**Product:** five-function hydraulic grabber arm for work-class remotely operated vehicles (slew, lift, extend, wrist turn, claw)

**Who needs it and why**
- Vehicle operators, who need a strong arm that holds the vehicle to a structure or carries loads while a second, finer arm works.

**Targets**
- Lift 275 kg with the boom drawn in and 185 kg at full stretch.
- Reach at least 1.2 m from the slewing axis to the middle of the grip, with at least 250 mm of extension.
- Slew and lift through at least 90° each.
- Slew the rated load with the vehicle heeled by 5°.
- Wrist: endless turning, 150 N m.
- Claw: open at least 250 mm at the tips; hold the 19 mm bar of an ISO 13628-8 T-handle with at least 6 kN.
- If the supply is cut, the arm keeps its pose and its grip.
- Seawater, down to 6000 m.
- At most 70 kg in air.

**What it fits**
- Deck space for the base: 500 × 400 mm. Hoses may loop beyond it.
- M12 deck bolts, in mm from the centre: (±190, ±150), (0, 150), (−198, ±25), (−98, −84). Deck pins: 12 mm at (0, −150), 10 mm at (142, −131).
- Oil at 21 MPa, 10 L/min, with one pair of switched lines for each function, a return, and a line to the vehicle's compensator. No electricity on the arm.

**Business**
- 30 arms a year.
- Works cost at most €25,000 each; at most €5,000 for one-off tooling.
- We are a precision machine shop. We have no welder approved for subsea work.

---

**What the loads ask**

I start with the lift. With the boom drawn in I expect the grip about 0.97 m ahead of the lifting pin, so 275 kg gives 275 × 9.81 × 0.973 = 2.62 kN m. The arm's own weight brings it to about 2.78. At full stretch, 185 kg at 1.28 m gives 2.32 kN m and about 2.53 in all. The short, heavy case sizes the lifting cylinder; the long one sizes the boom's slides.

About the slewing axis the tilting moment is about 3.1 kN m. A heel of 5° turns 270 N m of that into slewing torque, and friction in the slewing bushes may add 200 to 300.

**Lifting from below**

A cylinder above the boom would have to pull, on the area that its rod leaves free. With a 52 mm bore and a 25 mm rod that is 1633 mm² × 21 MPa = 34.3 kN. On a 72 mm lever it gives 2.47 kN m, too little. Hung under the boom, the same cylinder pushes with 44.6 kN. Its lever is 71 mm at the lower stop (3.16 kN m) and 78 mm with the boom level. At the lower stop the load asks about 2.72, so 0.44 kN m is left for friction. A stroke of 118 mm gives 105°, from −15.5° to 89.5°.

**Slewing inside 400 mm**

A vane actuator on the axis would be compact, but oil leaks past its vanes, so a check valve could not hold the heading. I want a cylinder. Led straight to a 60 mm crank, it needs about 95 mm of stroke and its tail some 270 mm from the axis. Its 34 mm thick eye, level with a 72 mm barrel, would then have to pass under the turret and lift everything above by about 30 mm.

So the cylinder lies along the plate's edge. Its rod end is guided by a radius rod, and a flat link, 21 mm thick, runs under the turret to the crank. A stroke of 89.5 mm gives 105°. The lever is 23.5 and 25 mm at the ends of the swing, 65 mm at best.

The heeled load needs at most about 24 kN, which a smaller bore could give. The cost limit decides otherwise: slewing and lifting share the 52 mm bore, the piston and its seals. A 16 MPa relief on the cap side makes push and pull equal at 34 kN, which gives at least 790 N m at the ends.

This layout has a price. The linkage and its posts stand where the lifting cylinder comes down. Two roller valves, opened by cams on the turret's hub and on the housing, therefore free the inlets for lowering and for slewing back; with both closed, those inlets are shut. Below 56° of slew the boom stops at 33° of lift; below 33° of lift it slews back only to 56°.

**Holding the turret at both ends**

A slewing pin that stood only in the 16 mm base plate would need a couple of nearly 300 kN within the plate's thickness. I add a pedestal whose lug holds the top of the 40 mm pin. The middles of the pin's seats in plate and lug are 108 mm apart, and each takes about 28 kN from the load. The slewing link can add up to 24 kN in the plate.

**A housing without welds or castings**

Casting patterns would use up the tooling money at 30 a year, and welding is closed to us. A closed housing cannot be milled inside over its length. I make it from four milled plates, with keys that carry the slide loads and M8 screws that hold it shut.

The boom could be a round tube, but then a key would have to resist the wrist's torque. A rectangular one, 80 × 94 mm with 7 mm walls, does that on its flat faces. It slides on eight acetal pads, four at the mouth and four on its tail. At full stretch the pads' centres are only 91 mm apart, so a mouth pad carries 18 kN and a tail pad 16 kN. On 36 × 76 mm that is 6.6 MPa. With a friction coefficient of 0.2 the boom needs 6.8 kN to move. A 32 mm cylinder inside, with a 20 mm rod, pulls with 10.3 kN and pushes with 16.9.

Five 6 mm hoses must follow the boom's 305 mm. Outside they would snag, so they run inside as one coil round the cylinder. Its 8.5 turns open from 32 to 68 mm of pitch, and the bend stays above the hose's 25 mm limit.

**A wrist that never stops turning**

Hoses to a turning claw would wind up. I bore the claw's cylinder into the wrist shaft and feed it through two galleries between three rotary seals. A bought orbit motor of 80 cm³ a turn drives the shaft without gears: 80 × 21 / 2π = 267 N m, about 210 at its hub and 180 after the seals. A 50 cm³ motor would leave about 100. A needle bearing and a bronze bush 96 mm apart carry the claw. With 275 kg they see 10.1 and 7.4 kN.

The claw's 42 mm piston, on an 18 mm rod, pulls with 23.7 kN. A crosshead and two short links turn that into about 460 N m on each nearly closed jaw, about 420 after friction. On a T-handle 61 mm from the jaw's pin that is 6.9 kN.

**Materials and making**

Most large pieces are 6061-T6, milled or turned from solid, the boom tube from an extrusion, and anodised. 7075 is stronger but cracks under stress in seawater. The turret needs more than 6061-T6 can bear and is titanium Ti-6Al-4V. Rods, loaded pins, links, jaws and the wrist shaft are 17-4PH, aged to a yield of 860 MPa. The slewing cylinder's gland and the wrist's front ring are 316. The claw's piston and gland are bronze and run directly on their mates. Zinc anodes stand on the front bracket and on the slewing cylinder. One jaw shape and one finger shape serve both sides, which saves set-ups. Motor, valves, bearings, bushes, seals and fittings are bought.

**Building and servicing**

The slewing, lifting and boom cylinders are closed first, with gland and piston threaded on from the rod's piston end. The housing is closed round the boom's cylinder and hose coil. The turret goes down on the plate, then the pedestal over it, then the slewing pin. The boom's rod and hoses are drawn out of the tube to be screwed to the nose. The claw comes last. The slewing linkage's three fork pins go in from above and are kept by set screws from the side, so that cylinder comes off with the plate still bolted down.

**Check against the brief**

The changes asked for below are not yet in the model that follows; those to claw, wrist, lifting valve and the boom's corrosion protection hold up its release, and so do the turret's calculation, the sums of mass and cost and, unless the buyer accepts it as it is, the base layout.

- Lift: by calculation the cylinder's force is enough at every angle. The margin is least at the lower stop, where friction and line losses must fit into 14%. That and the structure are to be tested. My estimate is that in 6061-T6 small spots of the turret would yield if 275 kg and a stalled slewing cylinder act together. Side plates, lifting rod and slewing link leave no room to thicken it, so it is milled from titanium Ti-6Al-4V, which has three times the yield; at 3.8 kg it is 1.5 kg heavier. It has still to be calculated for both loads with the usual margin for lifting gear, and I look there for cracks after the first load test.
- Reach: 1370 mm with the boom level, but it lies level only from 56° of slew on. Below that it stays at 33° or more and reaches 1.13 m outward, a miss. Extension: met, 305 mm; up to 55 mm of it, and of the reach, may go to the wrist's brake and the claw's valve.
- Slew and lift of 90°: each has 105°, but not everywhere. Below 33° of lift the arm slews only 32°, from 56° to 88°, and below 56° of slew it lifts only from 33° to 89.5°, so both miss their target there. About a third of the field is barred. Mending that and the reach needs another base layout, with the slewing linkage out of the lifting cylinder's way. Question to the buyer: is the arm of use with this third barred, and with 1.13 m of reach below 56° of slew?
- Slewing at 5° of heel: to be tested; 790 N m stand against about 570, before the linkage's own friction.
- Wrist: endless, met. Torque to be tested: thin hoses may cost 2.4 MPa and leave about 155 N m, and cold oil at depth slows the wrist. If the brake's drag takes more than the 5 N m to spare, the motor must grow.
- Claw: met, 312 mm at the tips. Grip 6.9 kN against 6, by calculation.
- Supply cut: check valves hold slew, lift and extension (at most 18 MPa in the lifting cylinder, under its 23 MPa relief), if the vehicle's valves vent both lines at rest; that is to be asked of the buyer. They hold the claw only through rotary seals, whose leakage lets its grip fade, so it misses; how long the grip lasts is to be tested. So that no load drops, the claw's pilot-operated check valve must move from the base plate into the wrist shaft, beyond those seals, with a relief valve for the oil shut in there, which swells as the arm comes up. Round the claw's bore the shaft's wall is only 6.5 mm, so it is still to be checked whether both fit into the core behind the bore or make the shaft longer. The wrist has only crossover reliefs and can creep, so it misses. It needs a spring-set, oil-released brake on its shaft, whose weight takes from the lifting margin and whose drag comes off the wrist's torque. What brake and claw valve add in length, at most 55 mm, boom and housing must lose, so that the drawn-in load keeps its lever. A burst hose between base plate and lifting cylinder would drop the boom, so that cylinder's check and relief must move onto its barrel.
- Depth: the cylinders and the wrist's case are filled with oil and balanced by the vehicle; to be tested.
- Seawater: protection isn't shown. The boom runs on acetal pads and plastic seals, perhaps with no metal path to the zinc anodes; it needs a bonding strap or an anode of its own.
- Mass: to be weighed. I count about 60 kg dry, with the titanium turret but before hoses, and stock valves may be several kilograms heavier than I allow for. The wrist's brake comes on top. All this must be added up against the 70 kg before release.
- Deck: met. The plate is 430 × 336 mm, and the slewing barrel overhangs it to 353 mm. All bolts and pins fit.
- Oil: met, with five pairs of lines, a return and a case drain to the compensator; nothing is electric.
- Cost: not costed. The shared bore, the repeated jaws and fingers, the bought motor and the absence of patterns serve it; the turret's titanium and the brake count against it. Nor is the tooling costed: the boom's 82 × 96 mm extrusion may need its own die. Both sums are due before release.

design.py (build123d, millimetres) builds the pieces and their assembly, and ends with product, the parts list, where each made piece names the folder of its shop programs. Its other words: bodies: what moves as one, the first standing still; joins: how the copies of a body hold; joints: a tree, each at 0 in the pose drawn; stops: copies that meet at the end of a range; loops: pins that close a linkage; followers: pushed along until they touch; cables: drawn only; order: each copy with the way it comes from, and how far; show: about six seconds of the product at work; stands: false if it is held, hung or bolted down; mounted: what a wall, door or bench holds; carries: the load of its use; yearly: how many are made in a year; spec: the ratings, loads, sizes and flows of such a product; drives: what moves each axis; tools: tool points with their payload; tolerances: datums, sizes and fits that matter, by piece. Part 1 of 4:

FILE: design.py
"""Five-function hydraulic grabber arm for work-class ROVs: yaw, pitch, boom extension, wrist roll and claw, at 21 MPa."""

import math

from build123d import *


# ---------------------------------------------------------------- pose and ranges
YAW, YAW_RANGE = -16, (-17, 88)  # to the plate's long edge
PITCH, PITCH_RANGE = 33.5, (-15.5, 89.5)  # above level
EXTENDED, BOOM_STROKE = 200, 305
ROLL = 90
JAW_OPEN = 43  # the jaws swing from -2 degrees, where their pads all but meet, to 46, where the tips stand 312 mm apart
GRIP_AT = 235  # middle of the grip, from the claw's flange

# ---------------------------------------------------------------- fits and small standards
PLAY = 0.04  # comes off pins and turned spigots
TIGHT = 0.02  # a hole that holds a dowel is reamed this much under
PRESS = 0.04  # a plain bush is this much over its seat; its bore is as much over size, and closes when it is pressed in
LEAD_IN = 0.5
BREAK = 0.3  # comes off an edge that a hand meets
RELIEF = (0.6, 2.5)  # where a grinding wheel runs out at a shoulder: what it takes off the diameter, and its width
COARSE = {3: 0.5, 4: 0.7, 5: 0.8, 6: 1, 8: 1.25, 10: 1.5}
CLEAR = {3: 3.4, 4: 4.5, 5: 5.5, 6: 6.6, 8: 9, 10: 11, 12: 13.5}
FINE = 1.5  # pitch of all rod, gland and locknut threads
PORT, PORT_PITCH, PORT_DEPTH, PORT_STUB = 10, 1, 9.5, 8  # oil ports M10 x 1 of ISO 9974-1, for the parallel studs with a captive seal of ISO 9974-2
SPOT_FACE, COLLAR, FITTING_HEX = 15, (13.9, 2), 14  # a fitting's collar holds its seal against the spot face; collar and hexagon of ISO 9974-2
HOSE, FITTING, ELBOW = 6, 26, (30, 9)  # DN3 hose for 40 MPa that bends to a radius of 25
INLET_FITTING, LONG_FITTING, FITTING_HOLE = 50, 76, 18  # their hexagons pass the far side plate and stand 16 clear of it, for a spanner
PITCH_KEY, HOUSING_KEY = (17, 16), (14, 10)  # hexagon sockets in the pins' heads: size and depth
HEAD, CAP_SCREW = 5, (6, 16)  # pin heads and caps; the screw that draws a cap to its pin
LARGE_CAP, CAP, SMALL_CAP = 48, 33, 24
KEEPER, KEEPER_GROOVE, KEEPER_DOWN = (6, 10), (1, 1.5), 5.5  # a cone point in a groove (depth, floor) this far under the head holds each fork's pin
EXPANDER = (5, 5.5)  # an expander plug, which closes a drilling for good

# ---------------------------------------------------------------- base; heights count from the top of the plate
PLATE, PLATE_CORNER = (430, 336, 16), 15
MOUNT_HOLES = [(x, y) for x in (-190, 190) for y in (-150, 150)] + [(0, 150), (-198, -25), (-198, 25), (-98, -84)]  # eight M12 to the vehicle, all open to a key with the arm slewed back
MOUNT_DOWELS = {12: (0, -150), 10: (142, -131)}  # reamed holes, by diameter, for two pins that stand in the vehicle's deck
BOND_AT = (62, -151)  # tapped for the vehicle's bonding strap
YAW_AT, ANCHOR_AT, KNUCKLE_AT, POST_AT = (-45, 4), (-140, -148), (172, -112), (180, 74)
RAM_Z, EYE_D, EYE_H, FORK_TOP, FORK_GAP, POST_PIN, FORK_PIN = 37, 52, 34, 71, 35, 20, 25
PEDESTAL_TOP, PEDESTAL_EDGE, ARM_TOP, ARM_SIDE, ARM_END = 113, 2, 75, -131, -55
YAW_LUG_R, LUG_FILLET, TURRET_ROOM = 44, 5, 38
COLUMN = [(-113, 24, 24), (-88, -28, 12)]  # the column's rear corners
COLUMN_FLANKS = (-61, -36.5, 3), (-103, 22, 20)  # it reaches round the turret as far as the swing lets it
REAR_X, EYE_BOLT_AT = -178, (-100, -4)  # the column's top is tapped for a lifting eye
FOOT_TOP, FOOT_SIDE, FOOT_FILLET = 55, 58, 8  # behind the column the pedestal steps down
HOSE_HOLE = (-62, 26, 16)  # y, z and diameter, through the pedestal's arm
PEDESTAL_SCREWS = [(x, YAW_AT[1] + y) for x in (-164, -131, -98) for y in (-16, 16)] + [(x, y) for x in (-166, -142) for y in (-84, -42)]
BRACKET_TURN, BRACKET_NOSE, BRACKET_WALL, BRACKET_GAP = 186, 24, (62, -2, 12), (40, -28)  # the front bracket's sizes count from its post, along its wall
BRACKET_BACK, BRACKET_TOE, TOE_TOP = [(8, -40, 12), (44, -36, 14)], (27, -80, 12), 30  # the toe is low, so that the pitch cylinder passes over it
BRACKET_SCREWS = [lobe[:2] for lobe in (*BRACKET_BACK, BRACKET_WALL, BRACKET_TOE)]
PEDESTAL_DOWEL, BRACKET_DOWEL = (-114, YAW_AT[1]), (27, -58)  # each locates its piece together with a post pin
KEEPER_TURNS, KEEPER_REACH = dict(pedestal=180, bracket=210, link=270), 25  # the side of each fork that its keeper goes in from, and how far from the pin its thread begins
KEEPER_SPOT = (11, 28)  # the pedestal's keeper starts on a spot face: its diameter, and how far from the pin
SHORT_ANODE_AT, SHORT_ANODE_STUD, ANODE_STUD = (21, -24), (6, 8), (4, 4)
BASE_SCREW, BASE_DOWEL = (10, 35), (16, 28)
VALVES_AT, VALVE, VALVE_TIES = (-154, 108), (50, 50, 16), [(-17, -17), (17, 17)]
VALVE_OUTLETS, NIPPLE, RETURN_NIPPLE = [(-17, 6), (-6, 17)], (9, 12), 14  # the nipples are staggered from section to section; the return's is for DN10 hose
BLOCK, BLOCK_SCREWS, BLOCK_SUNK, BLOCK_NIPPLES = (30, (-30, 6), 18), [(-6, -24), (-24, -24)], 2, [(-6, 12), (-24, 12)]  # body of a limit valve or of the drain block
DRAIN_BLOCK_AT = (-94, 146)
ROLLER, PLUNGER, PLUNGER_OUT, CAM_LIFT, CAM_OPENS = (8, 4), (7, 22), 16, 3, 2  # a limit valve opens when its cam has pressed the roller in this far
YAW_CLEAR, PITCH_CLEAR, CAM_OVERRUN = 56, 33, 10  # from this yaw on, or above this pitch, the pitch cylinder clears the yaw linkage

# ---------------------------------------------------------------- turret and yaw linkage
YAW_PIN, YAW_BUSH = 40, (44, 30, 54, 2)  # bush: outside, length, flange, flange thickness
HUB_D, TURRET_REAR, TURRET_W, TURRET_FRONT, TURRET_Z = 58, 36, 108, 143, (24, 90)
LUG_SEAT, HUB_FILLET = TURRET_Z[1], 3  # the turret's top lies under the pedestal's lug, and its hub has a rounded root
PITCH_AT, PITCH_PIN, PITCH_BUSH = (92, 126), 30, (34, 25, 42, 1.5)
PITCH_WAIST = (24, 24)  # diameter and length: the pitch rod passes here with the boom upright
CHEEK_Y, CHEEK_R, SHOULDER = (18, 41.4), 30, ((60, 95), (TURRET_FRONT, 85))
CHEEK_BACK, CHEEK_ROOT = (72, 126, 20), (39, 16)  # the cheeks take the yaw torque: their backs are full, and run out in a wide root (where it begins, and its radius)
FOOT_AT, FOOT_PIN, HOUSING_PIN, FOOT_EYE, THROAT_X = (116, 50), 25, 28, (42, 51), 92
THROAT_Y, THROAT_TOP, THROAT_R = 26, 82, 8.5  # under the cheeks the throat widens for the pitch rod's eye
CRANK_R, CRANK_LEAD, CRANK_PIN, CRANK_BUSH = 60, 5, 30, (34, 25)  # the crank gives the ram much the same torque at both ends of the swing, and its bush is level with the ram
CRANK_PLAY = 0.12  # lets the link flex under the ram without pinching the bush
LINK_Z, LINK_R, LINK_BOW, LINK_WEB = (2, 23), 23, (138, 34, -31), (32.5, 58)  # the bow clears the turret's hub
LINK_BACK = [(45, -20), (135, -35)]  # widens the link, which the ram bends
RADIUS_ROD, TONGUE_D, TONGUE_T, TONGUE_NECK = 26, 40, 16, (22, 31)
EYE_NECK, EYE_EDGE = 1, 1.5  # each eye is one piece with its rod, and meets it in a flat shoulder this far out
KNUCKLE_ROOM, KNUCKLE_WINDOW, WINDOW_TURN = (42, 17), (45, 6), 59

# ---------------------------------------------------------------- yaw and pitch cylinders; lengths count from the barrel's pin
BORE, PISTON_L, PISTON_THREAD, GLAND_THREAD, TONGUE_W = 52, 24, 18, 56, 34  # inside sizes
GLAND_SEAT, GLAND_SPIGOT = 53.5, 22  # the seat is wider than a free piston seal, which so passes the ports untouched
YAW_RAM = dict(outside=72, rod=25, tail=25, shoulder=23, mouth=180, gland=33, flange=(58, 7), port=153, closed=225.5, stroke=89.5, eye=(EYE_D, EYE_H))
PITCH_RAM = dict(outside=64, rod=25, tail=24, shoulder=22, mouth=222, gland=53, flange=(64, 20), port=195, closed=288, stroke=118, eye=FOOT_EYE)
YAW_FLAT, YAW_TAIL_PORT, PITCH_TAIL_PORT, PORT_FLAT, ANODE_AT = 34, 18, -22, 0.9, 110
PORT_PAD = (35, 18, 18)  # on each side of the pitch barrel: its face from the axis, width and length
YAW_DIMPLE = (15, 72, 3, 2)  # on the barrel's near side: height over its axis, length, diameter, depth
BARREL_BUSH, SLEEVE_D = (32, 30), 34
WIPER, ROD_SEAL, BAND = (3, 3.5), (3.65, 3.2), (1.5, 6)  # grooves: depth and width; rod, piston and rotary seals after ISO 7425
STUD_RELIEF = 3  # behind a rod's thread
LIP = 0.9  # a seal's free diameter presses this far into what it runs on

# ---------------------------------------------------------------- housing; u along the boom and v above it, from the pitch pin
BOOM_V, INSIDE_Y, OUTSIDE_Y, REBATE_Y, MOUTH_U = 58, 43, 61, 53, 545
FLOOR_V, ROOF_V, PLATES_U = (-9, 8), (108, 128), 62
SCREW_U, SCREW_V = (71, 162, 262, 362, 460, 526), (0, 120)
FLOOR_KEY, ROOF_KEY, KEY_DEPTH = (-5, 8), (108, 115), 3  # these carry the pads' 18 kN into the side plates
SEAT_RELIEF = 0.3  # top and bottom plate bear only on the level that their screws go into; the other stands this far clear
LUG_AT, LUG_R, REAR_PIN_AT, REAR_BOSS, PITCH_BOSS = (330, -38), 22, (41, 74), 19, 28
RIB_ANGLE, POCKET_V, POCKET_U, POCKET_PITCH, POCKET_W, POCKET_DEPTH, POCKET_R, POCKET_FILLET = 57, (17, 104), 98, 100, 94, 11, 7, 4
REBATE_U, REBATE_V, EDGE = 529, 112, 1
SCREW_BOSS_Y, SCREW_BOSS = 56, (9, 13)  # each top screw stands on a boss in the rebate, which reaches this far behind and before it
FLOOR_FLUTE = (533, 542, 2)  # across the bottom plate's front: from, to and depth
LUG_POCKET, FLOOR_POCKET, ROOF_POCKET, CHANNEL, FRAME_THREAD = 6, 7, 10, (52, 13), 9.5  # depths
PAD, PAD_R, PAD_RECESS, PAD_EDGE = (36, 76, 4.9), 6.5, 2, 5  # wide enough to bear on the tube's webs
FRAME, FRAME_SCREWS = (106, 128, 6), [(y, v) for y in (-48, 48) for v in (-43, 43)] + [(0, -57), (0, 57)]
MANIFOLD_U, MANIFOLD_V, MANIFOLD_SCREWS = (27, 95), (15, 55), [(44, 38), (68, 43)]
MANIFOLD_LINES = [(35, -25, 23.5), (60, 0, 23.5), (85, 25, 23.5), (53, -25, 47), (78, 25, 47)]  # u of the inlet, y of the outlet, v

# ---------------------------------------------------------------- boom and its cylinder, whose lengths count from the rear pin
BOOM, BOOM_WALL, BOOM_CORNER, BOOM_L, NOSE_U = (80, 94), 7, 6, 492, 600
BOOM_SKIM, ROD_FLATS = 1, (17, 13)  # milled off each face of the extrusion; spanner size and length
NOSE_PIN, NOSE_PIN_AT = 14, (21, 16)  # behind the flange, and above the boom's axis
NOSE_PLUG, NOSE_SEAT, NOSE_THREAD, NOSE_STUD = 56, (68, 82), 16, 21  # the seat is cut to size in the extrusion's bore
EXT_BORE, EXT_ROD, LINER_D, JACKET, EXT_THREAD, EXT_PISTON_L, SMALL_THREAD = 32, 20, 37, (45, 38), 40, 22, 14
HEAD_BLOCK, JACKET_FROM, LINER_FROM, EXT_FLOOR = 64, 69, 91, 101
EXT_V = 7  # the cylinder's axis over the boom's: it leaves room all round for the hose coil
HEAD_PORTS, GAUGE_AT = [(-7, 31), (0, 55)], 55  # cap side and rod side, below the cylinder's axis and along it, on the far side; the gauge point is level with the pin
ROD_WAY_Y = 8  # the rod side's drilling in the head
COIL_D, COIL_TURNS, COIL_U = 53, 8.5, (170, 160)  # mean diameter as drawn: 55 retracted, 51.5 extended; its ends from the pitch pin and the wrist's flange

# ---------------------------------------------------------------- wrist; lengths count from the back of its flange
OCTAGON, FLANGE_T, SHELL_FROM, SHELL_TO, WRIST_L = 114, 12, 25, 131, 138
SHELL_D, BAND_D, WAIST_D, RING_D, BAND_AT, WAIST_TO = 110, 113, 96, 102, (65, 79), 110
LONG_BOLTS = [(x, y) for x in (-20, 20) for y in (-45.5, 45.5)]
SUNK_BOLTS = [(x, y) for x in (-44.5, 44.5) for y in (-20, 20)]
SHORT_BOLTS = [(x, y) for x in (-52, 52) for y in (-11, 11)]
NOSE_PORTS = [(30, -24), (30, 0), (30, 24), (1, -24), (1, 24)]  # claw, drain, claw, motor, motor
MOTOR_PORTS = [(30, 0), (1, -25), (1, 25)]  # drain first
CLAW_WAYS, WAY_D = [(33.3, -26.6), (33.3, 26.6)], 5
CLAW_SEAT_R, WAY_LEAN = 45.6, 4  # the claw ways step outward in the port plate, clear of the case's O-ring, and lean in again through the shell
UNION_AT, ROTARY_SEAL, GROOVE_ROOT = 84.6, (62.5, 3.2), 0.5  # the middle one of three rotary seals; their grooves' diameter and width, and root radius
BACKING_LAND, KEEPING_LAND = 3.5, 1  # the lands beside the middle seal take its full thrust; those inside the outer seals have one pressure on both faces
SHAFT_WAY, BLEED_AT = 3.7, 5.5
BLEED_SCREW, BLEED_SEAT = (5, 6.5), (3.6, 2)  # its thread and the thread's depth; the 90 degree seat's mouth and bore
FACE_SEAL = (9, 1.15)  # the seat of an O-ring where a way crosses a joint
MOTOR, MOTOR_FROM, ROTOR, MOTOR_HEX, MOTOR_DOWELS = (72, 32), 21, (44, 16, 11), 24, [(-24, -15), (-24, 15)]  # rotor: diameter, width, and the valve plate behind it
MOTOR_SCREWS, MOTOR_SCREW, MOTOR_THREAD, HEAD_SUNK = [(x, y) for x in (-16, 16) for y in (-24, 24)], (5, 16), 9, 0.3  # they draw the motor onto its face seals
MOTOR_ROOM, SHELL_DOWELS = 0.5, [(-5, -47), (-5, 47)]  # the shell stands clear of the motor, and is dowelled to the port plate
DOWEL_DEPTH, DOWEL_SLOT = 7.5, 1  # in shell and claw base the second dowel stands in a slot, this much longer than wide
MOTOR_PLAY = 0.1  # in the port plate, round the motor's rim, which centres it, and round its two dowels, which take its torque
SHAFT_D, SHAFT_TAIL, FRONT_RACE_L, SHRINK = 55, 30, 21.5, 0.07  # the needles run on a hard race
TAIL_BUSH, TAIL_BOSS, FRONT_NEEDLE = (22, 25, 15), (36, 9), (60, 68, 20)  # 96 apart: 275 kg put 7.4 kN on the bush and 10.1 kN on the needles
REAR_THRUST, THRUST_WASHER = (30, 47, 6), (60.5, 77, 2)
WALL_AT, NEEDLE_AT, THRUST_AT, LOCKNUT = (66.5, 71), 99.8, 120, (SHAFT_TAIL, 45, 7)
SEA_SEAL = (84.5, 3.7)  # two lip seals, one against the sea and one against the case's oil
NUT_ROOM, SHAFT_STEP, DRAIN_WAY, DRAIN_AT = 64, 71.3, (-37.6, 0), (65, 119.5)  # the way drains the front bearing's room to the case
SCALLOP = (40, 2.5, 21)  # diameter, width, offset: joins a gallery to its oil way
RING_SCREWS, RING_PCD, RING_WEB = 24, 91, 3.5
CLAW_BORE, CLAW_ROD, CLAW_FLOOR, CLAW_PISTON_L, CLAW_STROKE, CLAW_GLAND = 42, 18, 78.5, 16.5, 34, (53, 56, 30)
CLAW_FLANGE, CLAW_PCD, CLAW_BOLTS, CLAW_DOWELS = 80, 67, (65, 90, 115, 245, 270, 295), (40, 220)  # the bolts stand between the cheeks, three under each jaw

# ---------------------------------------------------------------- claw; x from its flange, z across the jaws
FORK_FLOOR, EAR_Y, EAR_R, JAW_PIN_AT, JAW_PIN = (8, 14), (21.2, 33), 15, (44, 53), 14
EAR_NOTCH = (42, 45)  # floor and radius of the hollow between a cheek's two ears, which the grip bends apart
JAW_W, JAW_BOSS, JAW_FACE, JAW_BACK, JAW_PAD, JAW_RECESS, JAW_SLOT_DEPTH = 42, 17, -48, -25, (76, 138), 4, 15
T_HANDLE, GROOVE_AT = 19, (61, -52.3)  # the bar of ISO 13628-8; the grooves clamp it 1.3 degrees before the piston bottoms
JAW_EYE, LINK_PIN, JAW_LINK, JAW_LINK_T, JAW_LINK_R, JAW_SLOT, EYE_R = (14, -41), 12, 26, 15.6, 10.5, 16.4, 10
JAW_HOLLOW = (-37, -49, -40)  # clears the crosshead
EAR_RECESS, EAR_RECESS_DEPTH = [(17, 33), (29, 38), (27, 50), (17, 42)], 3  # centres of its corners
LINK_BUSH_L = 16  # stands proud of the link, so that steel never rubs on steel
CROSSHEAD_Z, CROSSHEAD_W, CROSSHEAD_BACK, CROSSHEAD_SHUT = 16, 32, 16, 31
FINGER_T, SPACER_T, FINGER_BOLTS = 14, 17, [(87, -37), (128, -37)]
FITTED_BOLT, SHOULDERS, BOLT_SEAT = (10, 8, 13), (20, 35), 6.5  # shoulder, thread and its length; the shoulders enter the jaw and take the fingers' shear
FITTED_PLACE, THREAD_PLACE = 0.02, 0.035  # position tolerances of their holes and of the jaw's threads, so that any finger goes on any jaw
FINGER_INNER, FINGER_OUTER, FINGER_TIP, FLUTE = (168, 96), (156, -127, 114), -122, 2

# ---------------------------------------------------------------- worked out
def polar(r, angle, about=(0, 0)):
    return about[0] + r * math.cos(math.radians(angle)), about[1] + r * math.sin(math.radians(angle))


def turned_by(point, angle, about=(0, 0)):
    return polar(math.hypot(*point), math.degrees(math.atan2(point[1], point[0])) + angle, about)


def heading(a, b):
    return math.degrees(math.atan2(b[1] - a[1], b[0] - a[0]))


def cam_lead(r):
    """How far a hub turns while a straight ramp presses a limit valve open."""
    return math.degrees(math.acos((r + ROLLER[0] / 2) / (r + ROLLER[0] / 2 + CAM_OPENS)))


FRONT_DOWEL, *FRONT_SCREWS = (turned_by(p, BRACKET_TURN, POST_AT) for p in (BRACKET_DOWEL, *BRACKET_SCREWS))
VALVE_SCREWS = [(VALVES_AT[0] + x, VALVES_AT[1] + y) for x, y in VALVE_TIES]
YAW_LIMIT_AT, PITCH_LIMIT_Z = (YAW_AT[0], YAW_AT[1] - HUB_D / 2 - PLUNGER_OUT), PITCH_AT[1] - PITCH_BOSS - PLUNGER_OUT
ROLLERS_IN = 0, (PITCH_BOSS + ROLLER[0] / 2) * (1 / math.cos(math.radians(cam_lead(PITCH_BOSS) + PITCH - PITCH_CLEAR)) - 1)
PLATE_BLOCK_SCREWS = [turned_by(p, angle, about) for angle, about in ((90, YAW_LIMIT_AT), (0, DRAIN_BLOCK_AT)) for p in BLOCK_SCREWS]
CRANK_AT = polar(CRANK_R, YAW + CRANK_LEAD, YAW_AT)
LINK_L, RADIUS_L = math.dist(KNUCKLE_AT, CRANK_AT), math.dist(KNUCKLE_AT, POST_AT)
FOOT_UV = turned_by((FOOT_AT[0] - PITCH_AT[0], FOOT_AT[1] - PITCH_AT[1]), -PITCH)
for ram, length in ((YAW_RAM, math.dist(ANCHOR_AT, KNUCKLE_AT)), (PITCH_RAM, math.dist(LUG_AT, FOOT_UV))):
    ram["floor"] = ram["mouth"] - ram["gland"] - ram["stroke"] - PISTON_L
    ram["rod length"] = ram["closed"] - ram["floor"] - PISTON_L  # from the piston to the eye's centre
    ram["length"], ram["out"] = length, length - ram["closed"]
RIB_LEAN = 1 / math.tan(math.radians(RIB_ANGLE))
LUG_UNDER = LUG_SEAT + YAW_BUSH[3] + 0.2
CRANK_TOP = TURRET_Z[0] + CRANK_BUSH[1] + 0.1
AXIS_V = BOOM_V + EXT_V
HEAD_PIN_X = AXIS_V - REAR_PIN_AT[1]
MOTOR_TO, SHAFT_FLANGE = MOTOR_FROM + MOTOR[1], THRUST_AT + THRUST_WASHER[2]
EXT_STOP = EXT_FLOOR + EXT_PISTON_L + BOOM_STROKE
LINER_TO, JACKET_TO = EXT_STOP + 12, EXT_STOP + 32
EXT_ROD_L = NOSE_U - NOSE_PLUG - REAR_PIN_AT[0] - EXT_FLOOR - EXT_PISTON_L
JAW_EYE_AT = turned_by(JAW_EYE, JAW_OPEN, JAW_PIN_AT)
CROSSHEAD_X = JAW_EYE_AT[0] - math.sqrt(JAW_LINK**2 - (JAW_EYE_AT[1] - CROSSHEAD_Z) ** 2)
CLAW_STOP = CLAW_FLOOR + CLAW_PISTON_L + CLAW_STROKE
CLAW_ROD_L = WRIST_L + CROSSHEAD_SHUT - CLAW_FLOOR - CLAW_PISTON_L
RING_AT = [polar(RING_PCD / 2, 360 * (k + 0.5) / RING_SCREWS) for k in range(RING_SCREWS)]
CLAW_BOLT_AT = [polar(CLAW_PCD / 2, a) for a in CLAW_BOLTS]
CLAW_DOWEL_AT = [polar(CLAW_PCD / 2, a) for a in CLAW_DOWELS]
GALLERIES = [UNION_AT + side * (BACKING_LAND + (ROTARY_SEAL[1] + SCALLOP[1]) / 2) for side in (-1, 1)]
ROTARY_SEALS = [UNION_AT + side * (BACKING_LAND + SCALLOP[1] + KEEPING_LAND + ROTARY_SEAL[1]) for side in (-1, 0, 1)]
WAY_TURNS = [heading((0, 0), way) for way in CLAW_WAYS]
CLAW_SEATS = [polar(CLAW_SEAT_R, turn) for turn in WAY_TURNS]
BLEED_FLOOR = BLEED_SCREW[1] + 2 * COARSE[BLEED_SCREW[0]]
BLEED_WAY, BLEED_DEPTH = (*polar(1, -45), 0), OCTAGON / 2 - turned_by(CLAW_WAYS[0], 45)[0]  # square to a facet, into a claw way
BLEED_SPOT = (*polar(BLEED_DEPTH, -45, CLAW_WAYS[0]), BLEED_AT)
WAYS = {"+X": (1, 0, 0), "-X": (-1, 0, 0), "+Y": (0, 1, 0), "-Y": (0, -1, 0), "+Z": (0, 0, 1), "-Z": (0, 0, -1)}


# ---------------------------------------------------------------- sketch and feature helpers
def belt(*wheels):
    """The outline of a belt led anticlockwise round wheels (x, y, r): r > 0 is a boss, r < 0 a hollow, 0 a sharp corner."""
    runs, edges = [], []
    for (x0, y0, r0), (x1, y1, r1) in zip(wheels, (*wheels[1:], wheels[0])):
        way = math.atan2(y1 - y0, x1 - x0) - math.asin((r1 - r0) / math.hypot(x1 - x0, y1 - y0))
        along, right = Vector(math.cos(way), math.sin(way)), Vector(math.sin(way), -math.cos(way))
        runs.append((Vector(x0, y0) + right * r0, Vector(x1, y1) + right * r1, along))
    for (start, end, along), (following, _, _) in zip(runs, (*runs[1:], runs[0])):
        edges.append(Edge.make_line(start, end))
        if (following - end).length > 1e-6:
            edges.append(Edge.make_tangent_arc(end, along, following))
    return Face(Wire(edges))


def outline(*corners):
    """A polygon of corners (x, y) or (x, y, fillet radius), anticlockwise."""
    wheels = []
    for before, corner, after in zip((corners[-1], *corners), corners, (*corners[1:], corners[0])):
        at, r = Vector(*corner[:2]), corner[2] if len(corner) > 2 else 0
        come, go = (at - Vector(*before[:2])).normalized(), (Vector(*after[:2]) - at).normalized()
        centre = at + (go - come).normalized() * (r / math.sqrt((1 + come.dot(go)) / 2))
        wheels.append((centre.X, centre.Y, math.copysign(r, come.cross(go).Z)))
    return belt(*wheels)


def panel(x0, y0, x1, y1, r=0):
    return outline((x0, y0, r), (x1, y0, r), (x1, y1, r), (x0, y1, r))


def prism(sketch, axis, start, end, mode=Mode.ADD):
    """Extrudes a sketch from start to end along an axis. The sketch lies in (y, z) for X, (x, z) for Y and (x, y) for Z."""
    plane = {"X": Plane.YZ.offset(start), "Y": Plane.XZ.offset(-start), "Z": Plane.XY.offset(start)}[axis]
    return extrude(plane * sketch, amount=end - start, dir=WAYS["+" + axis], mode=mode)


def spin(*section):
    """Revolves a section of (diameter, z) points about Z."""
    return revolve(Face(Wire.make_polygon([(d / 2, 0, z) for d, z in section])), Axis.Z)


def groove(d, floor, start, end):
    """The four section points of a groove in a diameter d."""
    return [(d, start), (floor, start), (floor, end), (d, end)]


def broken_groove(d, floor, start, end):
    """A groove in an outside diameter, with both edges broken."""
    return [(d, start - BREAK), *groove(d - 2 * BREAK, floor, start, end), (d, end + BREAK)]


def run_out(d, shoulder, way):
    """The section points of a relief, from a shoulder to the ground diameter d."""
    return groove(d, d - RELIEF[0], shoulder, shoulder + way * RELIEF[1])[1:]


def facing(point, way):
    return Location(Plane(point, z_dir=WAYS.get(way, way)))


def holes(points, way, *steps):
    """Holes at points of a face that looks this way; each step is (diameter, depth)."""
    for d, depth in steps:
        with Locations([facing(p, way) for p in points]):
            Cylinder(d / 2, depth, align=(Align.CENTER, Align.CENTER, Align.MAX), mode=Mode.SUBTRACT)


def seats(points, way, d, depth=None):
    """Holes for pins and bushes, with a lead-in; without a depth, only the lead-in."""
    if depth:
        holes(points, way, (d, depth))
    with Locations([facing(p, way) for p in points]):
        Cone(d / 2 - LEAD_IN, d / 2 + LEAD_IN, 2 * LEAD_IN, align=(Align.CENTER, Align.CENTER, Align.MAX), mode=Mode.SUBTRACT)


def hole_and_slot(first, second, way, d, depth):
    """Seats for two dowels. The second is a slot in line with the first, so that the distance between them may scatter."""
    seats([first], way, d, depth)
    mouth = Plane(second, x_dir=Vector(second) - Vector(first), z_dir=WAYS[way])
    for r, deep, taper in ((d / 2, depth, 0), (d / 2 + LEAD_IN, 2 * LEAD_IN, 45)):
        extrude(mouth * belt((-DOWEL_SLOT / 2, 0, r), (DOWEL_SLOT / 2, 0, r)), amount=-deep, taper=taper, mode=Mode.SUBTRACT)


def tapped(d, depth, pitch=None):
    """The steps of a blind tapped hole: the thread, and the core two pitches deeper."""
    pitch = pitch or COARSE[d]
    return (d, depth), (round(d - pitch + 0.01, 1), depth + 2 * pitch)


def countersinks(points, way, screw, sunk=0):
    """Seats for ISO 10642 heads, which lie so much under the face."""
    with Locations([facing(p, way) for p in points]):
        Cone(screw / 2, 1.12 * screw + sunk, 0.62 * screw + sunk, align=(Align.CENTER, Align.CENTER, Align.MAX), mode=Mode.SUBTRACT)


def cam_lobe(r, clear, end):
    """A lobe on a hub of radius r. It holds open a limit valve on the -Y side while the hub is turned from clear to end."""
    top, ramp = r + CAM_LIFT, math.degrees(math.acos(r / (r + CAM_LIFT)))
    first, last = 270 - end - CAM_OVERRUN - cam_lead(r), 270 - clear + cam_lead(r)
    with BuildSketch(mode=Mode.PRIVATE) as lobe:
        with BuildLine():
            Polyline(polar(top, last - ramp), polar(r, last), (0, 0), polar(r, first), polar(top, first + ramp))
            CenterArc((0, 0), top, first + ramp, last - first - 2 * ramp)
        make_face()
    return lobe.sketch.face()


def on_z(points, z):
    return [(x, y, z) for x, y in points]


def on_y(points, y):
    return [(x, y, z) for x, z in points]


def rim(builder, axis, end=-1):
    """The edges of the outermost faces along an axis."""
    return builder.faces().filter_by(axis).group_by(axis)[end].edges()


OIL_PORT, CAP_THREAD, BLOCK_THREAD = tapped(PORT, PORT_DEPTH, PORT_PITCH), tapped(CAP_SCREW[0], CAP_SCREW[1] - HEAD + 2), tapped(4, 11)


# ---------------------------------------------------------------- base
def make_base_plate():
    length, width, thick = PLATE
    screws = PEDESTAL_SCREWS + FRONT_SCREWS
    with BuildPart() as plate:
        prism(panel(-length / 2, -width / 2, length / 2, width / 2, PLATE_CORNER), "Z", -thick, 0)
        chamfer(rim(plate, Axis.Z), EDGE)
        holes(on_z(MOUNT_HOLES, 0), "+Z", (CLEAR[12], thick))
        for d, spot in MOUNT_DOWELS.items():
            seats([(*spot, 0)], "+Z", d, thick)
        seats(on_z([YAW_AT], 0), "+Z", YAW_PIN, thick)
        holes(on_z([YAW_AT], -thick), "-Z", (LARGE_CAP + 1, HEAD + 0.5))
        seats(on_z([ANCHOR_AT, POST_AT], 0), "+Z", POST_PIN, thick)
        holes(on_z(screws, 0), "+Z", (CLEAR[BASE_SCREW[0]], thick))
        countersinks(on_z(screws, -thick), "-Z", BASE_SCREW[0])
        seats(on_z([PEDESTAL_DOWEL, FRONT_DOWEL], 0), "+Z", BASE_DOWEL[0] - TIGHT, thick)
        holes(on_z([*VALVE_SCREWS, BOND_AT], 0), "+Z", (6, thick))
        holes(on_z(PLATE_BLOCK_SCREWS, 0), "+Z", *BLOCK_THREAD)
    return plate.part


def footing(screws, dowel_at):
    """Tapped and dowel holes under a piece that stands on the plate."""
    holes(on_z(screws, 0), "-Z", *tapped(BASE_SCREW[0], BASE_SCREW[1] - PLATE[2] + 3))
    seats(on_z([dowel_at], 0), "-Z", BASE_DOWEL[0], BASE_DOWEL[1] / 2 + 2)


def fork_slot(start, end, r=8.5):
    """The gap of a fork, open at start and rounded at end."""
    return panel(min(start, end), RAM_Z - FORK_GAP / 2, max(start, end), RAM_Z + FORK_GAP / 2, r)


def keeper_seat(at, r, turn):
    """The point of a keeper screw's axis that is r from its pin's, and the way that it looks."""
    return (*polar(r, turn, at), FORK_TOP - KEEPER_DOWN), (*polar(1, turn), 0)


def fork_hole(at, d, turn, reach=KEEPER_REACH):
    """The hole for a fork's pin, and its keeper's thread in the upper ear. Both are reached with the plate bolted down."""
    seats([(*at, FORK_TOP)], "+Z", d, FORK_TOP)
    mouth, way = keeper_seat(at, reach, turn)
    holes([mouth], way, (KEEPER[0], reach))


def make_pedestal():
    """Holds the yaw pin from above. Its arm takes the sideways moment, and ends in the fork that anchors the yaw cylinder."""
    (x, y), (ax, ay), ((nx, ny, near), (fx, fy, far)), (cx, cy, corner) = YAW_AT, ANCHOR_AT, COLUMN_FLANKS, COLUMN[1]
    fork = (REAR_X + 14, ay + 8, 14), (ax, ay, 20), (ARM_SIDE + 21, ay + 42, -21)
    with BuildPart() as pedestal:
        prism(belt(*fork, (ARM_SIDE, y, 0), (REAR_X, y, 0)), "Z", 0, ARM_TOP)
        prism(panel(ARM_END, FOOT_TOP, FOOT_SIDE, PEDESTAL_TOP, FOOT_FILLET), "X", REAR_X, ARM_SIDE, Mode.SUBTRACT)
        chamfer(rim(pedestal, Axis.Z), PEDESTAL_EDGE)
        with BuildPart() as column:
            prism(belt((x, y, YAW_LUG_R), *COLUMN), "Z", FOOT_TOP, PEDESTAL_TOP)
            chamfer(rim(column, Axis.Z), PEDESTAL_EDGE)
            prism(panel(REAR_X - 10, ay - 30, 20, 80), "Z", 0, FOOT_TOP)
            fillet(column.faces().filter_by(Axis.Z).sort_by(Axis.Z)[1].inner_wires()[0].edges(), FOOT_FILLET)
            plan = belt(*fork, (ARM_SIDE + 10.5, cy - corner - 10.5, -10.5), (10, cy - corner, 0), (10, FOOT_SIDE, 0), (REAR_X + 36, FOOT_SIDE - 36, 36))
            prism(plan, "Z", 0, PEDESTAL_TOP, Mode.INTERSECT)
        with BuildPart(mode=Mode.SUBTRACT) as room:
            prism(belt((x, y, TURRET_ROOM), (nx, ny, -near), (nx + 13, -70, 10), (30, -70, 10), (30, 70, 10), (fx + 15, 70, 10), (fx, fy, -far)), "Z", 0, LUG_UNDER)
            fillet(rim(room, Axis.Z), LUG_FILLET)
        prism(fork_slot(ay - 40, ay + 52), "X", REAR_X, ax + 30, Mode.SUBTRACT)
        holes([(ax, ay, ARM_TOP)], "+Z", (CAP + 1, ARM_TOP - FORK_TOP))
        fork_hole(ANCHOR_AT, POST_PIN, KEEPER_TURNS["pedestal"], KEEPER_SPOT[1])
        holes([(REAR_X, ay, FORK_TOP - KEEPER_DOWN)], "-X", (KEEPER_SPOT[0], ax - REAR_X - KEEPER_SPOT[1]))
        seats([(REAR_X, *HOSE_HOLE[:2])], "-X", HOSE_HOLE[2], ARM_SIDE - REAR_X)
        seats([(x, y, PEDESTAL_TOP)], "+Z", YAW_PIN, PEDESTAL_TOP - LUG_UNDER)
        holes([(*EYE_BOLT_AT, PEDESTAL_TOP)], "+Z", *tapped(8, 14))
        footing(PEDESTAL_SCREWS, PEDESTAL_DOWEL)
    return pedestal.part


def make_front_bracket():
    """The fork that the radius rod swings in, closed at its back; the toe takes the rod's tipping moment."""
    side, back = BRACKET_GAP
    with BuildPart() as bracket:
        prism(belt((0, 0, BRACKET_NOSE), *BRACKET_BACK, BRACKET_WALL), "Z", 0, FORK_TOP)
        chamfer(rim(bracket, Axis.Z), EDGE)
        prism(belt(BRACKET_BACK[0], BRACKET_TOE, BRACKET_BACK[1]), "Z", 0, TOE_TOP)
        prism(fork_slot(-40, side), "Y", back, BRACKET_NOSE, Mode.SUBTRACT)
        fork_hole((0, 0), POST_PIN, KEEPER_TURNS["bracket"])
        holes([(*SHORT_ANODE_AT, FORK_TOP)], "+Z", *tapped(SHORT_ANODE_STUD[0], SHORT_ANODE_STUD[1] + 2))
        footing(BRACKET_SCREWS, BRACKET_DOWEL)
    return bracket.part


# ---------------------------------------------------------------- turret and yaw linkage
def make_turret():
    (low, top), half, (px, pz), (inner, outer) = TURRET_Z, TURRET_W / 2, PITCH_AT, CHEEK_Y
    ((x0, z0), (x1, z1)), (root_x, root_r), crank = SHOULDER, CHEEK_ROOT, polar(CRANK_R, CRANK_LEAD)
    with BuildPart() as turret:
        prism(belt((-50, low, 0), (x1, low, 0), (x1, z1, 0), (px, pz, CHEEK_R), CHEEK_BACK, (root_x, top + root_r, -root_r), (-50, top, 0)), "Y", -half, half)
        for side in (-1, 1):
            prism(outline((0, z0), (x0, z0), (x1, z1), (x1, 170), (0, 170)), "Y", side * outer, side * half, Mode.SUBTRACT)
        prism(belt((0, 0, TURRET_REAR), (20, -TURRET_REAR - 20, -20), (70, 20 - half, 20), (x1 - 3, 3 - half, 3),
                   (x1 - 3, half - 3, 3), (70, half - 20, 20), (20, TURRET_REAR + 20, -20)), "Z", 0, 170, Mode.INTERSECT)
        spin((0, YAW_BUSH[3]), (HUB_D, YAW_BUSH[3]), (HUB_D, low), (0, low))
        prism(cam_lobe(HUB_D / 2, YAW_CLEAR, YAW_RANGE[1]), "Z", YAW_BUSH[3], low)
        fillet(turret.faces().filter_by(Axis.Z).sort_by(Axis.Z)[1].inner_wires()[0].edges(), HUB_FILLET)
        prism(panel(0, PITCH_LIMIT_Z - BLOCK[0], x1, top + 10), "Y", half - HEAD, half, Mode.SUBTRACT)  # the pitch limit valve stands on this step
        holes([(px + y, half - HEAD, PITCH_LIMIT_Z + x) for x, y in BLOCK_SCREWS], "+Y", *BLOCK_THREAD)
        prism(panel(-inner, top, inner, 170), "X", 0, x1, Mode.SUBTRACT)
        prism(panel(-inner, 0, inner, 170), "X", THROAT_X, x1, Mode.SUBTRACT)
        prism(panel(-THROAT_Y, 0, THROAT_Y, THROAT_TOP, THROAT_R), "X", THROAT_X, x1, Mode.SUBTRACT)
        seats([(0, 0, LUG_SEAT)], "+Z", YAW_BUSH[0], LUG_SEAT)
        seats([(0, 0, YAW_BUSH[3])], "-Z", YAW_BUSH[0])
        seats([(*crank, low)], "-Z", CRANK_BUSH[0], top - low)
        holes([(*crank, pz + CHEEK_R)], "+Z", (CAP + 2, pz + CHEEK_R - top))  # the crank pin's cap passes the far cheek
        for way, side in (("+Y", 1), ("-Y", -1)):
            seats(on_y([PITCH_AT], side * outer), way, PITCH_BUSH[0], outer)
            holes(on_y([FOOT_AT], side * half), way, (CAP + 1, HEAD))
        seats(on_y([FOOT_AT], HEAD - half), "-Y", FOOT_PIN, TURRET_W)
    return turret.part


def make_drag_link():
    """Carries the knuckle's push under the turret. Its crank pin is one piece with it and stands level with the ram, so that nothing lifts the knuckle."""
    (low, high), (web, back), crank = LINK_Z, LINK_WEB, (CRANK_PIN - CRANK_PLAY) / 2
    with BuildPart() as link:
        with Locations((LINK_L, 0, high)):
            Cylinder(crank, CRANK_TOP - high, align=(Align.CENTER, Align.CENTER, Align.MIN))
        chamfer(rim(link, Axis.Z), EDGE)
        prism(belt((0, 0, LINK_R), *[(*at, LINK_R) for at in LINK_BACK], (LINK_L, 0, LINK_R + 2), LINK_BOW), "Z", low, high)
        prism(belt((0, 0, LINK_R), (web - 6, -25, -9), (back - 8, -19, 8), (back - 8, -3, 8), (web + 2, 11, -9)), "Z", high, FORK_TOP)
        prism(fork_slot(-40, web, 6.5), "Y", -45, 45, Mode.SUBTRACT)
        fork_hole((0, 0), FORK_PIN, KEEPER_TURNS["link"])
        holes([(LINK_L, 0, CRANK_TOP)], "+Z", *CAP_THREAD)
    return link.part


def eye(at, d, width, bore, rod):
    """The eye on the end of a rod that runs along Z; its pin lies along Y, at a height."""
    neck, root = rod / 2 + EYE_NECK, at - d / 2 - EYE_NECK
    with BuildPart() as ring:
        prism(belt((0, at, d / 2), (-neck, root, 0), (neck, root, 0)), "Y", -width / 2, width / 2)
        chamfer(rim(ring, Axis.Y) + rim(ring, Axis.Y, 0), EYE_EDGE)
        for way, side in (("+Y", 1), ("-Y", -1)):
            seats([(0, side * width / 2, at)], way, bore, width)
    return ring.part


def make_radius_rod():
    """Guides the knuckle on an arc; its tongue lies inside the knuckle."""
    (neck, root), end = TONGUE_NECK, RADIUS_L - EYE_D / 2 - EYE_NECK
    hollow = math.sqrt((TONGUE_D / 2 + 6.5) ** 2 - (neck / 2 + 6.5) ** 2) + 0.2
    with BuildPart() as rod:
        spin((0, root), (RADIUS_ROD, root), (RADIUS_ROD, end), (0, end))
        add(eye(RADIUS_L, EYE_D, EYE_H, POST_PIN + 3, RADIUS_ROD))
        prism(belt((0, 0, TONGUE_D / 2), (neck / 2 + 6.5, hollow + 3, -6.5), (RADIUS_ROD / 2, root, 0), (-RADIUS_ROD / 2, root, 0), (-neck / 2 - 6.5, hollow + 3, -6.5)), "Y", -TONGUE_T / 2, TONGUE_T / 2)
        seats([(0, TONGUE_T / 2, 0)], "+Y", FORK_PIN + 3, TONGUE_T)
    return rod.part


# ---------------------------------------------------------------- pins, caps and sleeves
def pin(d, grip, head, socket=None, waist=(), key=None, tail=CAP_THREAD):
    """A headed pin, shank toward -Z; its tail is tapped if it takes a cap; the head has a cup, an extractor thread or a key's hexagon (size, depth)."""
    shank = d - PLAY
    with BuildPart() as headed:
        spin((0, HEAD), (head - 4, HEAD), (head, HEAD - 2), (head, 0), *run_out(shank, 0, -1), *waist, (shank, 1 - grip), (shank - 1.2, -grip), (0, -grip))
        holes([(0, 0, HEAD)], "+Z", *(socket or tapped(6, 9)))
        holes([(0, 0, -grip)], "-Z", *tail)
        if key:
            prism(hexagon(key[0]), "Z", HEAD - key[1], HEAD, Mode.SUBTRACT)
    return headed.part


def kept_pin(d, grip):
    """An upright pin without a cap, grooved for its keeper screw."""
    shank, (deep, floor) = d - PLAY, KEEPER_GROOVE
    over, under = floor / 2 - KEEPER_DOWN, -floor / 2 - KEEPER_DOWN
    return pin(d, grip, CAP, waist=[(shank, over + deep), (shank - 2 * deep, over), (shank - 2 * deep, under), (shank, under - deep)], tail=())


GRIPS = dict(yaw=PEDESTAL_TOP + PLATE[2] - HEAD - 0.5, post=FORK_TOP + PLATE[2] - 1, fork=FORK_TOP - LINK_Z[0], housing=2 * OUTSIDE_Y, foot=TURRET_W - 2 * HEAD, nose=BOOM[0], jaw=2 * EAR_Y[1])


def make_yaw_pin():
    return pin(YAW_PIN, GRIPS["yaw"], LARGE_CAP, [(22, 50)])


def make_pitch_pin():
    shank, (thin, length) = PITCH_PIN - PLAY, PITCH_WAIST
    start, end = length / 2 - OUTSIDE_Y, -length / 2 - OUTSIDE_Y
    return pin(PITCH_PIN, GRIPS["housing"], LARGE_CAP, [(24, 4), (PITCH_KEY[0] - 0.2, PITCH_KEY[1] + 3)], [(shank, start + 5), (thin, start), (thin, end), (shank, end - 5)], PITCH_KEY)


def make_post_pin():
    """Goes on through the base plate, which takes its shear."""
    return kept_pin(POST_PIN, GRIPS["post"])


def make_fork_pin():
    return kept_pin(FORK_PIN, GRIPS["fork"])


def make_housing_pin():
    return pin(HOUSING_PIN, GRIPS["housing"], CAP, [(HOUSING_KEY[0] - 0.2, HOUSING_KEY[1] + 3)], key=HOUSING_KEY)


def make_foot_pin():
    return pin(FOOT_PIN, GRIPS["foot"], CAP, [(14, 12)])


def make_nose_pin():
    return pin(NOSE_PIN, GRIPS["nose"], SMALL_CAP + 2)


def make_jaw_pin():
    return pin(JAW_PIN, GRIPS["jaw"], SMALL_CAP - 4)

def cap(d):
    screw = CAP_SCREW[0]
    with BuildPart() as washer:
        spin((CLEAR[screw], 0), (d, 0), (d, HEAD - 2), (d - 4, HEAD), (2.24 * screw, HEAD), (CLEAR[screw], HEAD - 1.12 * screw + CLEAR[screw] / 2))
    return washer.part


def make_large_cap():
    return cap(LARGE_CAP)


def make_cap():
    return cap(CAP)


def make_small_cap():
    return cap(SMALL_CAP)


def make_sleeve():
    """Centres a cylinder between the side plates."""
    length = INSIDE_Y - TONGUE_W / 2 - 0.1
    with BuildPart() as sleeve:
        spin((HOUSING_PIN + 1, 0), (SLEEVE_D - 1, 0), (SLEEVE_D, 0.5), (SLEEVE_D, length - 0.5), (SLEEVE_D - 1, length), (HOUSING_PIN + 1, length), (HOUSING_PIN, length - 0.5), (HOUSING_PIN, 0.5))
    return sleeve.part


# ---------------------------------------------------------------- cylinders: axis Z, pin along Y
def barrel(ram, pin_bore, tail_cone):
    """A blind barrel with a flat tongue. Its mouth is threaded for the gland; the lead-in to the honed bore lies behind the gland's seat."""
    d, tail, mouth, (cone, cone_l) = ram["outside"], -ram["tail"], ram["mouth"], tail_cone
    with BuildPart() as body:
        spin((0, tail), (cone, tail), (d, tail + cone_l), (d, mouth - 1), (d - 2, mouth), (GLAND_THREAD, mouth), (GLAND_THREAD, mouth - 11), (GLAND_THREAD + 0.4, mouth - 11),
             (GLAND_THREAD + 0.4, mouth - 14), (GLAND_SEAT + 1, mouth - 14), (GLAND_SEAT, mouth - 15.5), (GLAND_SEAT, mouth - ram["gland"]), (BORE, mouth - ram["gland"] - 2), (BORE, ram["floor"]), (0, ram["floor"]))
        for side in (-1, 1):
            prism(panel(-d, tail, d, ram["shoulder"]), "Y", side * TONGUE_W / 2, side * d, Mode.SUBTRACT)
        seats([(0, TONGUE_W / 2, 0)], "+Y", pin_bore, TONGUE_W)
    return body.part


def make_yaw_barrel():
    ram, r = YAW_RAM, YAW_RAM["outside"] / 2
    with BuildPart() as body:
        add(barrel(ram, POST_PIN + 3, (54, 18)))
        for side in (-1, 1):
            prism(panel(-r, 0, r, ram["mouth"]), "Y", side * YAW_FLAT, side * r, Mode.SUBTRACT)
        holes([(side * YAW_TAIL_PORT, 0, -ram["tail"]) for side in (-1, 1)], "-Z", *OIL_PORT, (5, ram["tail"] + ram["floor"]))
        holes([(0, YAW_FLAT, ram["port"])], "+Y", (PORT, 12))
        holes([(r, 0, ram["port"])], "+X", (SPOT_FACE, PORT_FLAT), (PORT, 15))
        holes([(-r, *YAW_DIMPLE[:2])], "-X", (YAW_DIMPLE[2], r - math.sqrt(r * r - YAW_DIMPLE[0] ** 2) + YAW_DIMPLE[3]))
        holes([(0, YAW_FLAT, ANODE_AT)], "+Y", *tapped(ANODE_STUD[0], ANODE_STUD[1] + 1.1))
    return body.part


def make_pitch_barrel():
    """Its rod-side ports are cut in one set-up with the tongue's faces, so they look sideways wherever the gland comes tight."""
    ram, r, (face, width, length) = PITCH_RAM, PITCH_RAM["outside"] / 2, PORT_PAD
    with BuildPart() as body:
        pads = belt((0, 0, r), (width / 2, face, 0), (-width / 2, face, 0), (0, 0, r), (-width / 2, -face, 0), (width / 2, -face, 0))
        prism(pads, "Z", ram["port"] - length / 2, ram["port"] + length / 2)
        holes([(0, 0, ram["mouth"])], "+Z", (GLAND_THREAD, ram["gland"]))
        add(barrel(ram, BARREL_BUSH[0], (59, 3)))
        holes([(PITCH_TAIL_PORT, 0, -ram["tail"])], "-Z", *OIL_PORT, (5, ram["tail"] + ram["floor"]))
        for way, side in (("+Y", 1), ("-Y", -1)):
            holes([(0, side * face, ram["port"])], way, (PORT, 12))
    return body.part


def gland_grooves(face):
    """Where wiper, rod seal and guide band begin, behind a gland's outer face."""
    return face - 2 - WIPER[1], face - 9 - ROD_SEAL[1], face - 19 - BAND[1]


def rod_bore(rod, face, back):
    """A gland's bore, from its outer face inward."""
    bore, section = rod + 0.3, []
    for (deep, wide), at in zip((WIPER, ROD_SEAL, BAND), gland_grooves(face)):
        section += groove(bore, rod + 2 * deep, at + wide, at)
    return [(bore + 1, face), (bore, face - 0.5), *section, (bore, back + 0.5), (bore + 1, back)]


def gland(ram, bevel):
    """Screws into the barrel's mouth, which is at z = 0. Its nose stops the piston, and the barrel's rod-side ports open beside it."""
    (flange, thick), spigot, back = ram["flange"], GLAND_SEAT - PLAY, -ram["gland"]
    with BuildPart() as body:
        spin((BORE - 6, back), (BORE - 6, -GLAND_SPIGOT), (spigot - 1, -GLAND_SPIGOT), (spigot, 0.5 - GLAND_SPIGOT), *groove(spigot, GLAND_SEAT - 4, -20.3, -17), (spigot, -11), (GLAND_THREAD - 2, -11),
             (GLAND_THREAD, -10), *groove(GLAND_THREAD, GLAND_THREAD - 2.4, -3, 0)[:3], (flange, 0), (flange, thick - bevel), (flange - 2 * bevel, thick), *rod_bore(ram["rod"], thick, back))
        holes([(side * 21, 0, thick) for side in (-1, 1)], "+Z", (4, 5))  # for a pin spanner
    return body.part


def make_yaw_gland():
    return gland(YAW_RAM, 1.5)


def make_pitch_gland():
    return gland(PITCH_RAM, 7)


def piston_grooves(length):
    """Where the seal and the guide band begin."""
    return 8, length - 3 - BAND[1]


def piston(bore, length, thread, boss, play, band=True):
    """Screwed to its rod, over an O-ring in the thread's relief; the boss leaves the cap-side port open when it bottoms."""
    d, (seal, guide) = bore - play, piston_grooves(length)
    grooves = groove(d, bore - 7.5, seal, seal + 3.2) + (groove(d, bore - 2 * BAND[0], guide, guide + BAND[1]) if band else [])
    with BuildPart() as body:
        spin((thread, 0), (boss, 0), (boss, 5), (d - 1, 5), (d, 5.5), *grooves, (d, length - 0.5), (d - 1, length),
             (thread + 0.8, length), (thread + 0.2, length - 0.5), (thread + 0.2, length - STUD_RELIEF), (thread, length - STUD_RELIEF))
        for side in (-1, 1):  # spanner flats
            prism(panel(-boss, 0, boss, 5), "Y", side * (boss / 2 - 1), side * boss, Mode.SUBTRACT)
    return body.part


def make_piston():
    return piston(BORE, PISTON_L, PISTON_THREAD, 29, 0.2)


def make_boom_piston():
    return piston(EXT_BORE, EXT_PISTON_L, SMALL_THREAD, 20, 0.2)


def make_claw_piston():
    return piston(CLAW_BORE, CLAW_PISTON_L, SMALL_THREAD, 26, 0.06, band=False)


def stud(thread, shoulder, tip):
    """A threaded rod end, from its tip to its shoulder, with a chamfer and a relief."""
    way = math.copysign(1, shoulder - tip)
    return [(0, tip), (thread - 2, tip), (thread, tip + way), (thread, shoulder - STUD_RELIEF * way), (thread - 2.2, shoulder - STUD_RELIEF * way), (thread - 2.2, shoulder)]


def ram_rod(ram, bore):
    d, length, (eye_d, width) = ram["rod"], ram["rod length"], ram["eye"]
    root = length - eye_d / 2 - EYE_NECK
    with BuildPart() as rod:
        spin(*stud(PISTON_THREAD, 0, 2 - PISTON_L), (d - 1.4, 0), (d, 2), *run_out(d, root, -1)[::-1], (0, root))
        add(eye(length, eye_d, width, bore, d))
    return rod.part


def make_yaw_rod():
    """Its eye is the knuckle: hollow, with a window on its far side for the radius rod's tongue."""
    (width, floor), (room, height), centre = KNUCKLE_WINDOW, KNUCKLE_ROOM, YAW_RAM["rod length"]
    with BuildPart() as rod:
        add(ram_rod(YAW_RAM, FORK_PIN + 3))
        holes([(0, height / 2, centre)], "+Y", (room, height))
        window = Plane((0, 0, centre)).rotated((0, WINDOW_TURN, 0)).offset(floor) * panel(-width / 2, -height / 2, width / 2, height / 2, 3.2)
        extrude(window, amount=EYE_D, mode=Mode.SUBTRACT)
    return rod.part


def make_pitch_rod():
    return ram_rod(PITCH_RAM, FOOT_PIN + 3)


def make_boom_rod():
    """Run right out of the tube, it is screwed into the nose by its flats."""
    flats, length = ROD_FLATS
    with BuildPart() as rod:
        spin(*stud(SMALL_THREAD, 0, 2 - EXT_PISTON_L), (EXT_ROD - 2, 0), (EXT_ROD, 2), (EXT_ROD, EXT_ROD_L - 1), (EXT_ROD - 1, EXT_ROD_L), *stud(NOSE_THREAD, EXT_ROD_L, EXT_ROD_L + NOSE_STUD)[::-1])
        for side in (-1, 1):
            prism(panel(-EXT_ROD, EXT_ROD_L - 3 - length, EXT_ROD, EXT_ROD_L - 3), "Y", side * flats / 2, side * EXT_ROD, Mode.SUBTRACT)
    return rod.part


def jacket_plug(shoulder, way):
    """What screws into an end of the jacket, from its shoulder inward: a band with an O-ring, a relief and the thread."""
    band, at = EXT_THREAD + 0.5 - PLAY, lambda depth: shoulder + way * depth
    return [(band, shoulder), *groove(band, EXT_THREAD - 2.7, at(1.6), at(4.3)), (band, at(6)), (EXT_THREAD - 2.4, at(6)), (EXT_THREAD - 2.4, at(9)),
            (EXT_THREAD, at(9)), (EXT_THREAD, at(17)), (EXT_THREAD - 2, at(18)), (LINER_D - 2, at(18))]


def make_boom_head():
    """The rear end of the boom's cylinder: one way leads to the piston, the other between liner and jacket to the rod side.
    Its block lies between manifold and top plate, which take the moment of the pin's offset. X points down."""
    d, spigot, ((cap_x, cap_z), (rod_x, rod_z)), flat = JACKET[0], EXT_BORE - PLAY, HEAD_PORTS, TONGUE_W / 2
    over, under = AXIS_V - ROOF_V[0] + 0.1, AXIS_V - MANIFOLD_V[1]
    with BuildPart() as head:
        spin((0, HEAD_BLOCK), (d, HEAD_BLOCK), (d, JACKET_FROM), *jacket_plug(JACKET_FROM, 1), (LINER_D - 2, LINER_FROM), (spigot, LINER_FROM),
             *groove(spigot, EXT_BORE - 2.4, LINER_FROM + 4, LINER_FROM + 6), (spigot, EXT_FLOOR - 1), (spigot - 1, EXT_FLOOR), (0, EXT_FLOOR))
        prism(belt((HEAD_PIN_X, 0, REAR_BOSS), (under, HEAD_BLOCK, 0), (over, HEAD_BLOCK, 0), (over + 3, 27, 3), (HEAD_PIN_X - 27, 8, -8.5)), "Y", -flat, flat)
        seats([(HEAD_PIN_X, -flat, 0)], "-Y", HOUSING_PIN, TONGUE_W)
        holes([(cap_x, -3, EXT_FLOOR)], "+Z", (6, EXT_FLOOR - cap_z + 2))
        holes([(rod_x, ROD_WAY_Y, EXT_FLOOR)], "+Z", EXPANDER, (4.2, EXT_FLOOR - rod_z + 2))
        holes([(cap_x, flat, cap_z)], "+Y", *OIL_PORT, (5, flat + 3))
        holes([(rod_x, flat, rod_z)], "+Y", *OIL_PORT)
        holes([(HEAD_PIN_X, -flat, GAUGE_AT)], "-Y", *OIL_PORT)
        holes([(rod_x, LINER_D / 2 - 1, LINER_FROM - 2)], "+Y", (3, LINER_D / 2 - 1 - ROD_WAY_Y))
    return head.part


def make_boom_gland():
    """Its shoulder, at z = 0, closes the jacket; the liner keeps 0.2 of end play."""
    d, spigot, liner, back = JACKET[0], EXT_BORE - PLAY, LINER_TO + 0.2 - JACKET_TO, EXT_STOP - JACKET_TO
    with BuildPart() as body:
        spin((EXT_BORE - 5, back), (EXT_BORE - 5, back + 6), (spigot - 1, back + 6), (spigot, back + 6.5), (spigot, liner), (LINER_D - 2, liner), *jacket_plug(0, -1)[::-1],
             (d, 0), (d, 6), (d - 2, 7), *rod_bore(EXT_ROD, 7, back))
        holes([(side * 17.5, 0, 7) for side in (-1, 1)], "+Z", (4, 4))  # for a pin spanner
    return body.part


def make_liner():
    """The ground bore of the boom's cylinder; the cross holes let oil in from the jacket. A proof test at 31.5 MPa squeezes it to 250 MPa, a third of its yield."""
    length = LINER_TO - LINER_FROM
    with BuildPart() as liner:
        spin((EXT_BORE + 1, 0), (LINER_D, 0), (LINER_D, length), (EXT_BORE + 1, length), (EXT_BORE, length - 1), (EXT_BORE, 1))
        holes([(0, LINER_D / 2, EXT_STOP + 3 - LINER_FROM)], "+Y", (4, LINER_D))
    return liner.part


def make_jacket():
    (d, bore), length = JACKET, JACKET_TO - JACKET_FROM
    mouth = [(EXT_THREAD + 1.5, 0), (EXT_THREAD + 0.5, 0.8), (EXT_THREAD + 0.5, 8), (EXT_THREAD, 8), (EXT_THREAD, 20), (EXT_THREAD - FINE, 20), (EXT_THREAD - FINE, 25), (bore, 25)]
    with BuildPart() as jacket:
        spin((d, 0), (d, length), *[(w, length - z) for w, z in mouth], *mouth[::-1])
    return jacket.part


# ---------------------------------------------------------------- housing: x = u, z = v
def pad_outline(u, across, play=0.0, beyond=0):
    """A wear pad that begins at u, or with play its recess; those at the mouth run out, so that their pads slide out behind the frame."""
    return panel(u - play, across - PAD[1] / 2 - play, u + PAD[0] + play + beyond, across + PAD[1] / 2 + play, PAD_R + play)


FRONT_PAD_U, TAIL_PAD_U = MOUTH_U - PAD[0], PAD_EDGE - BOOM_L
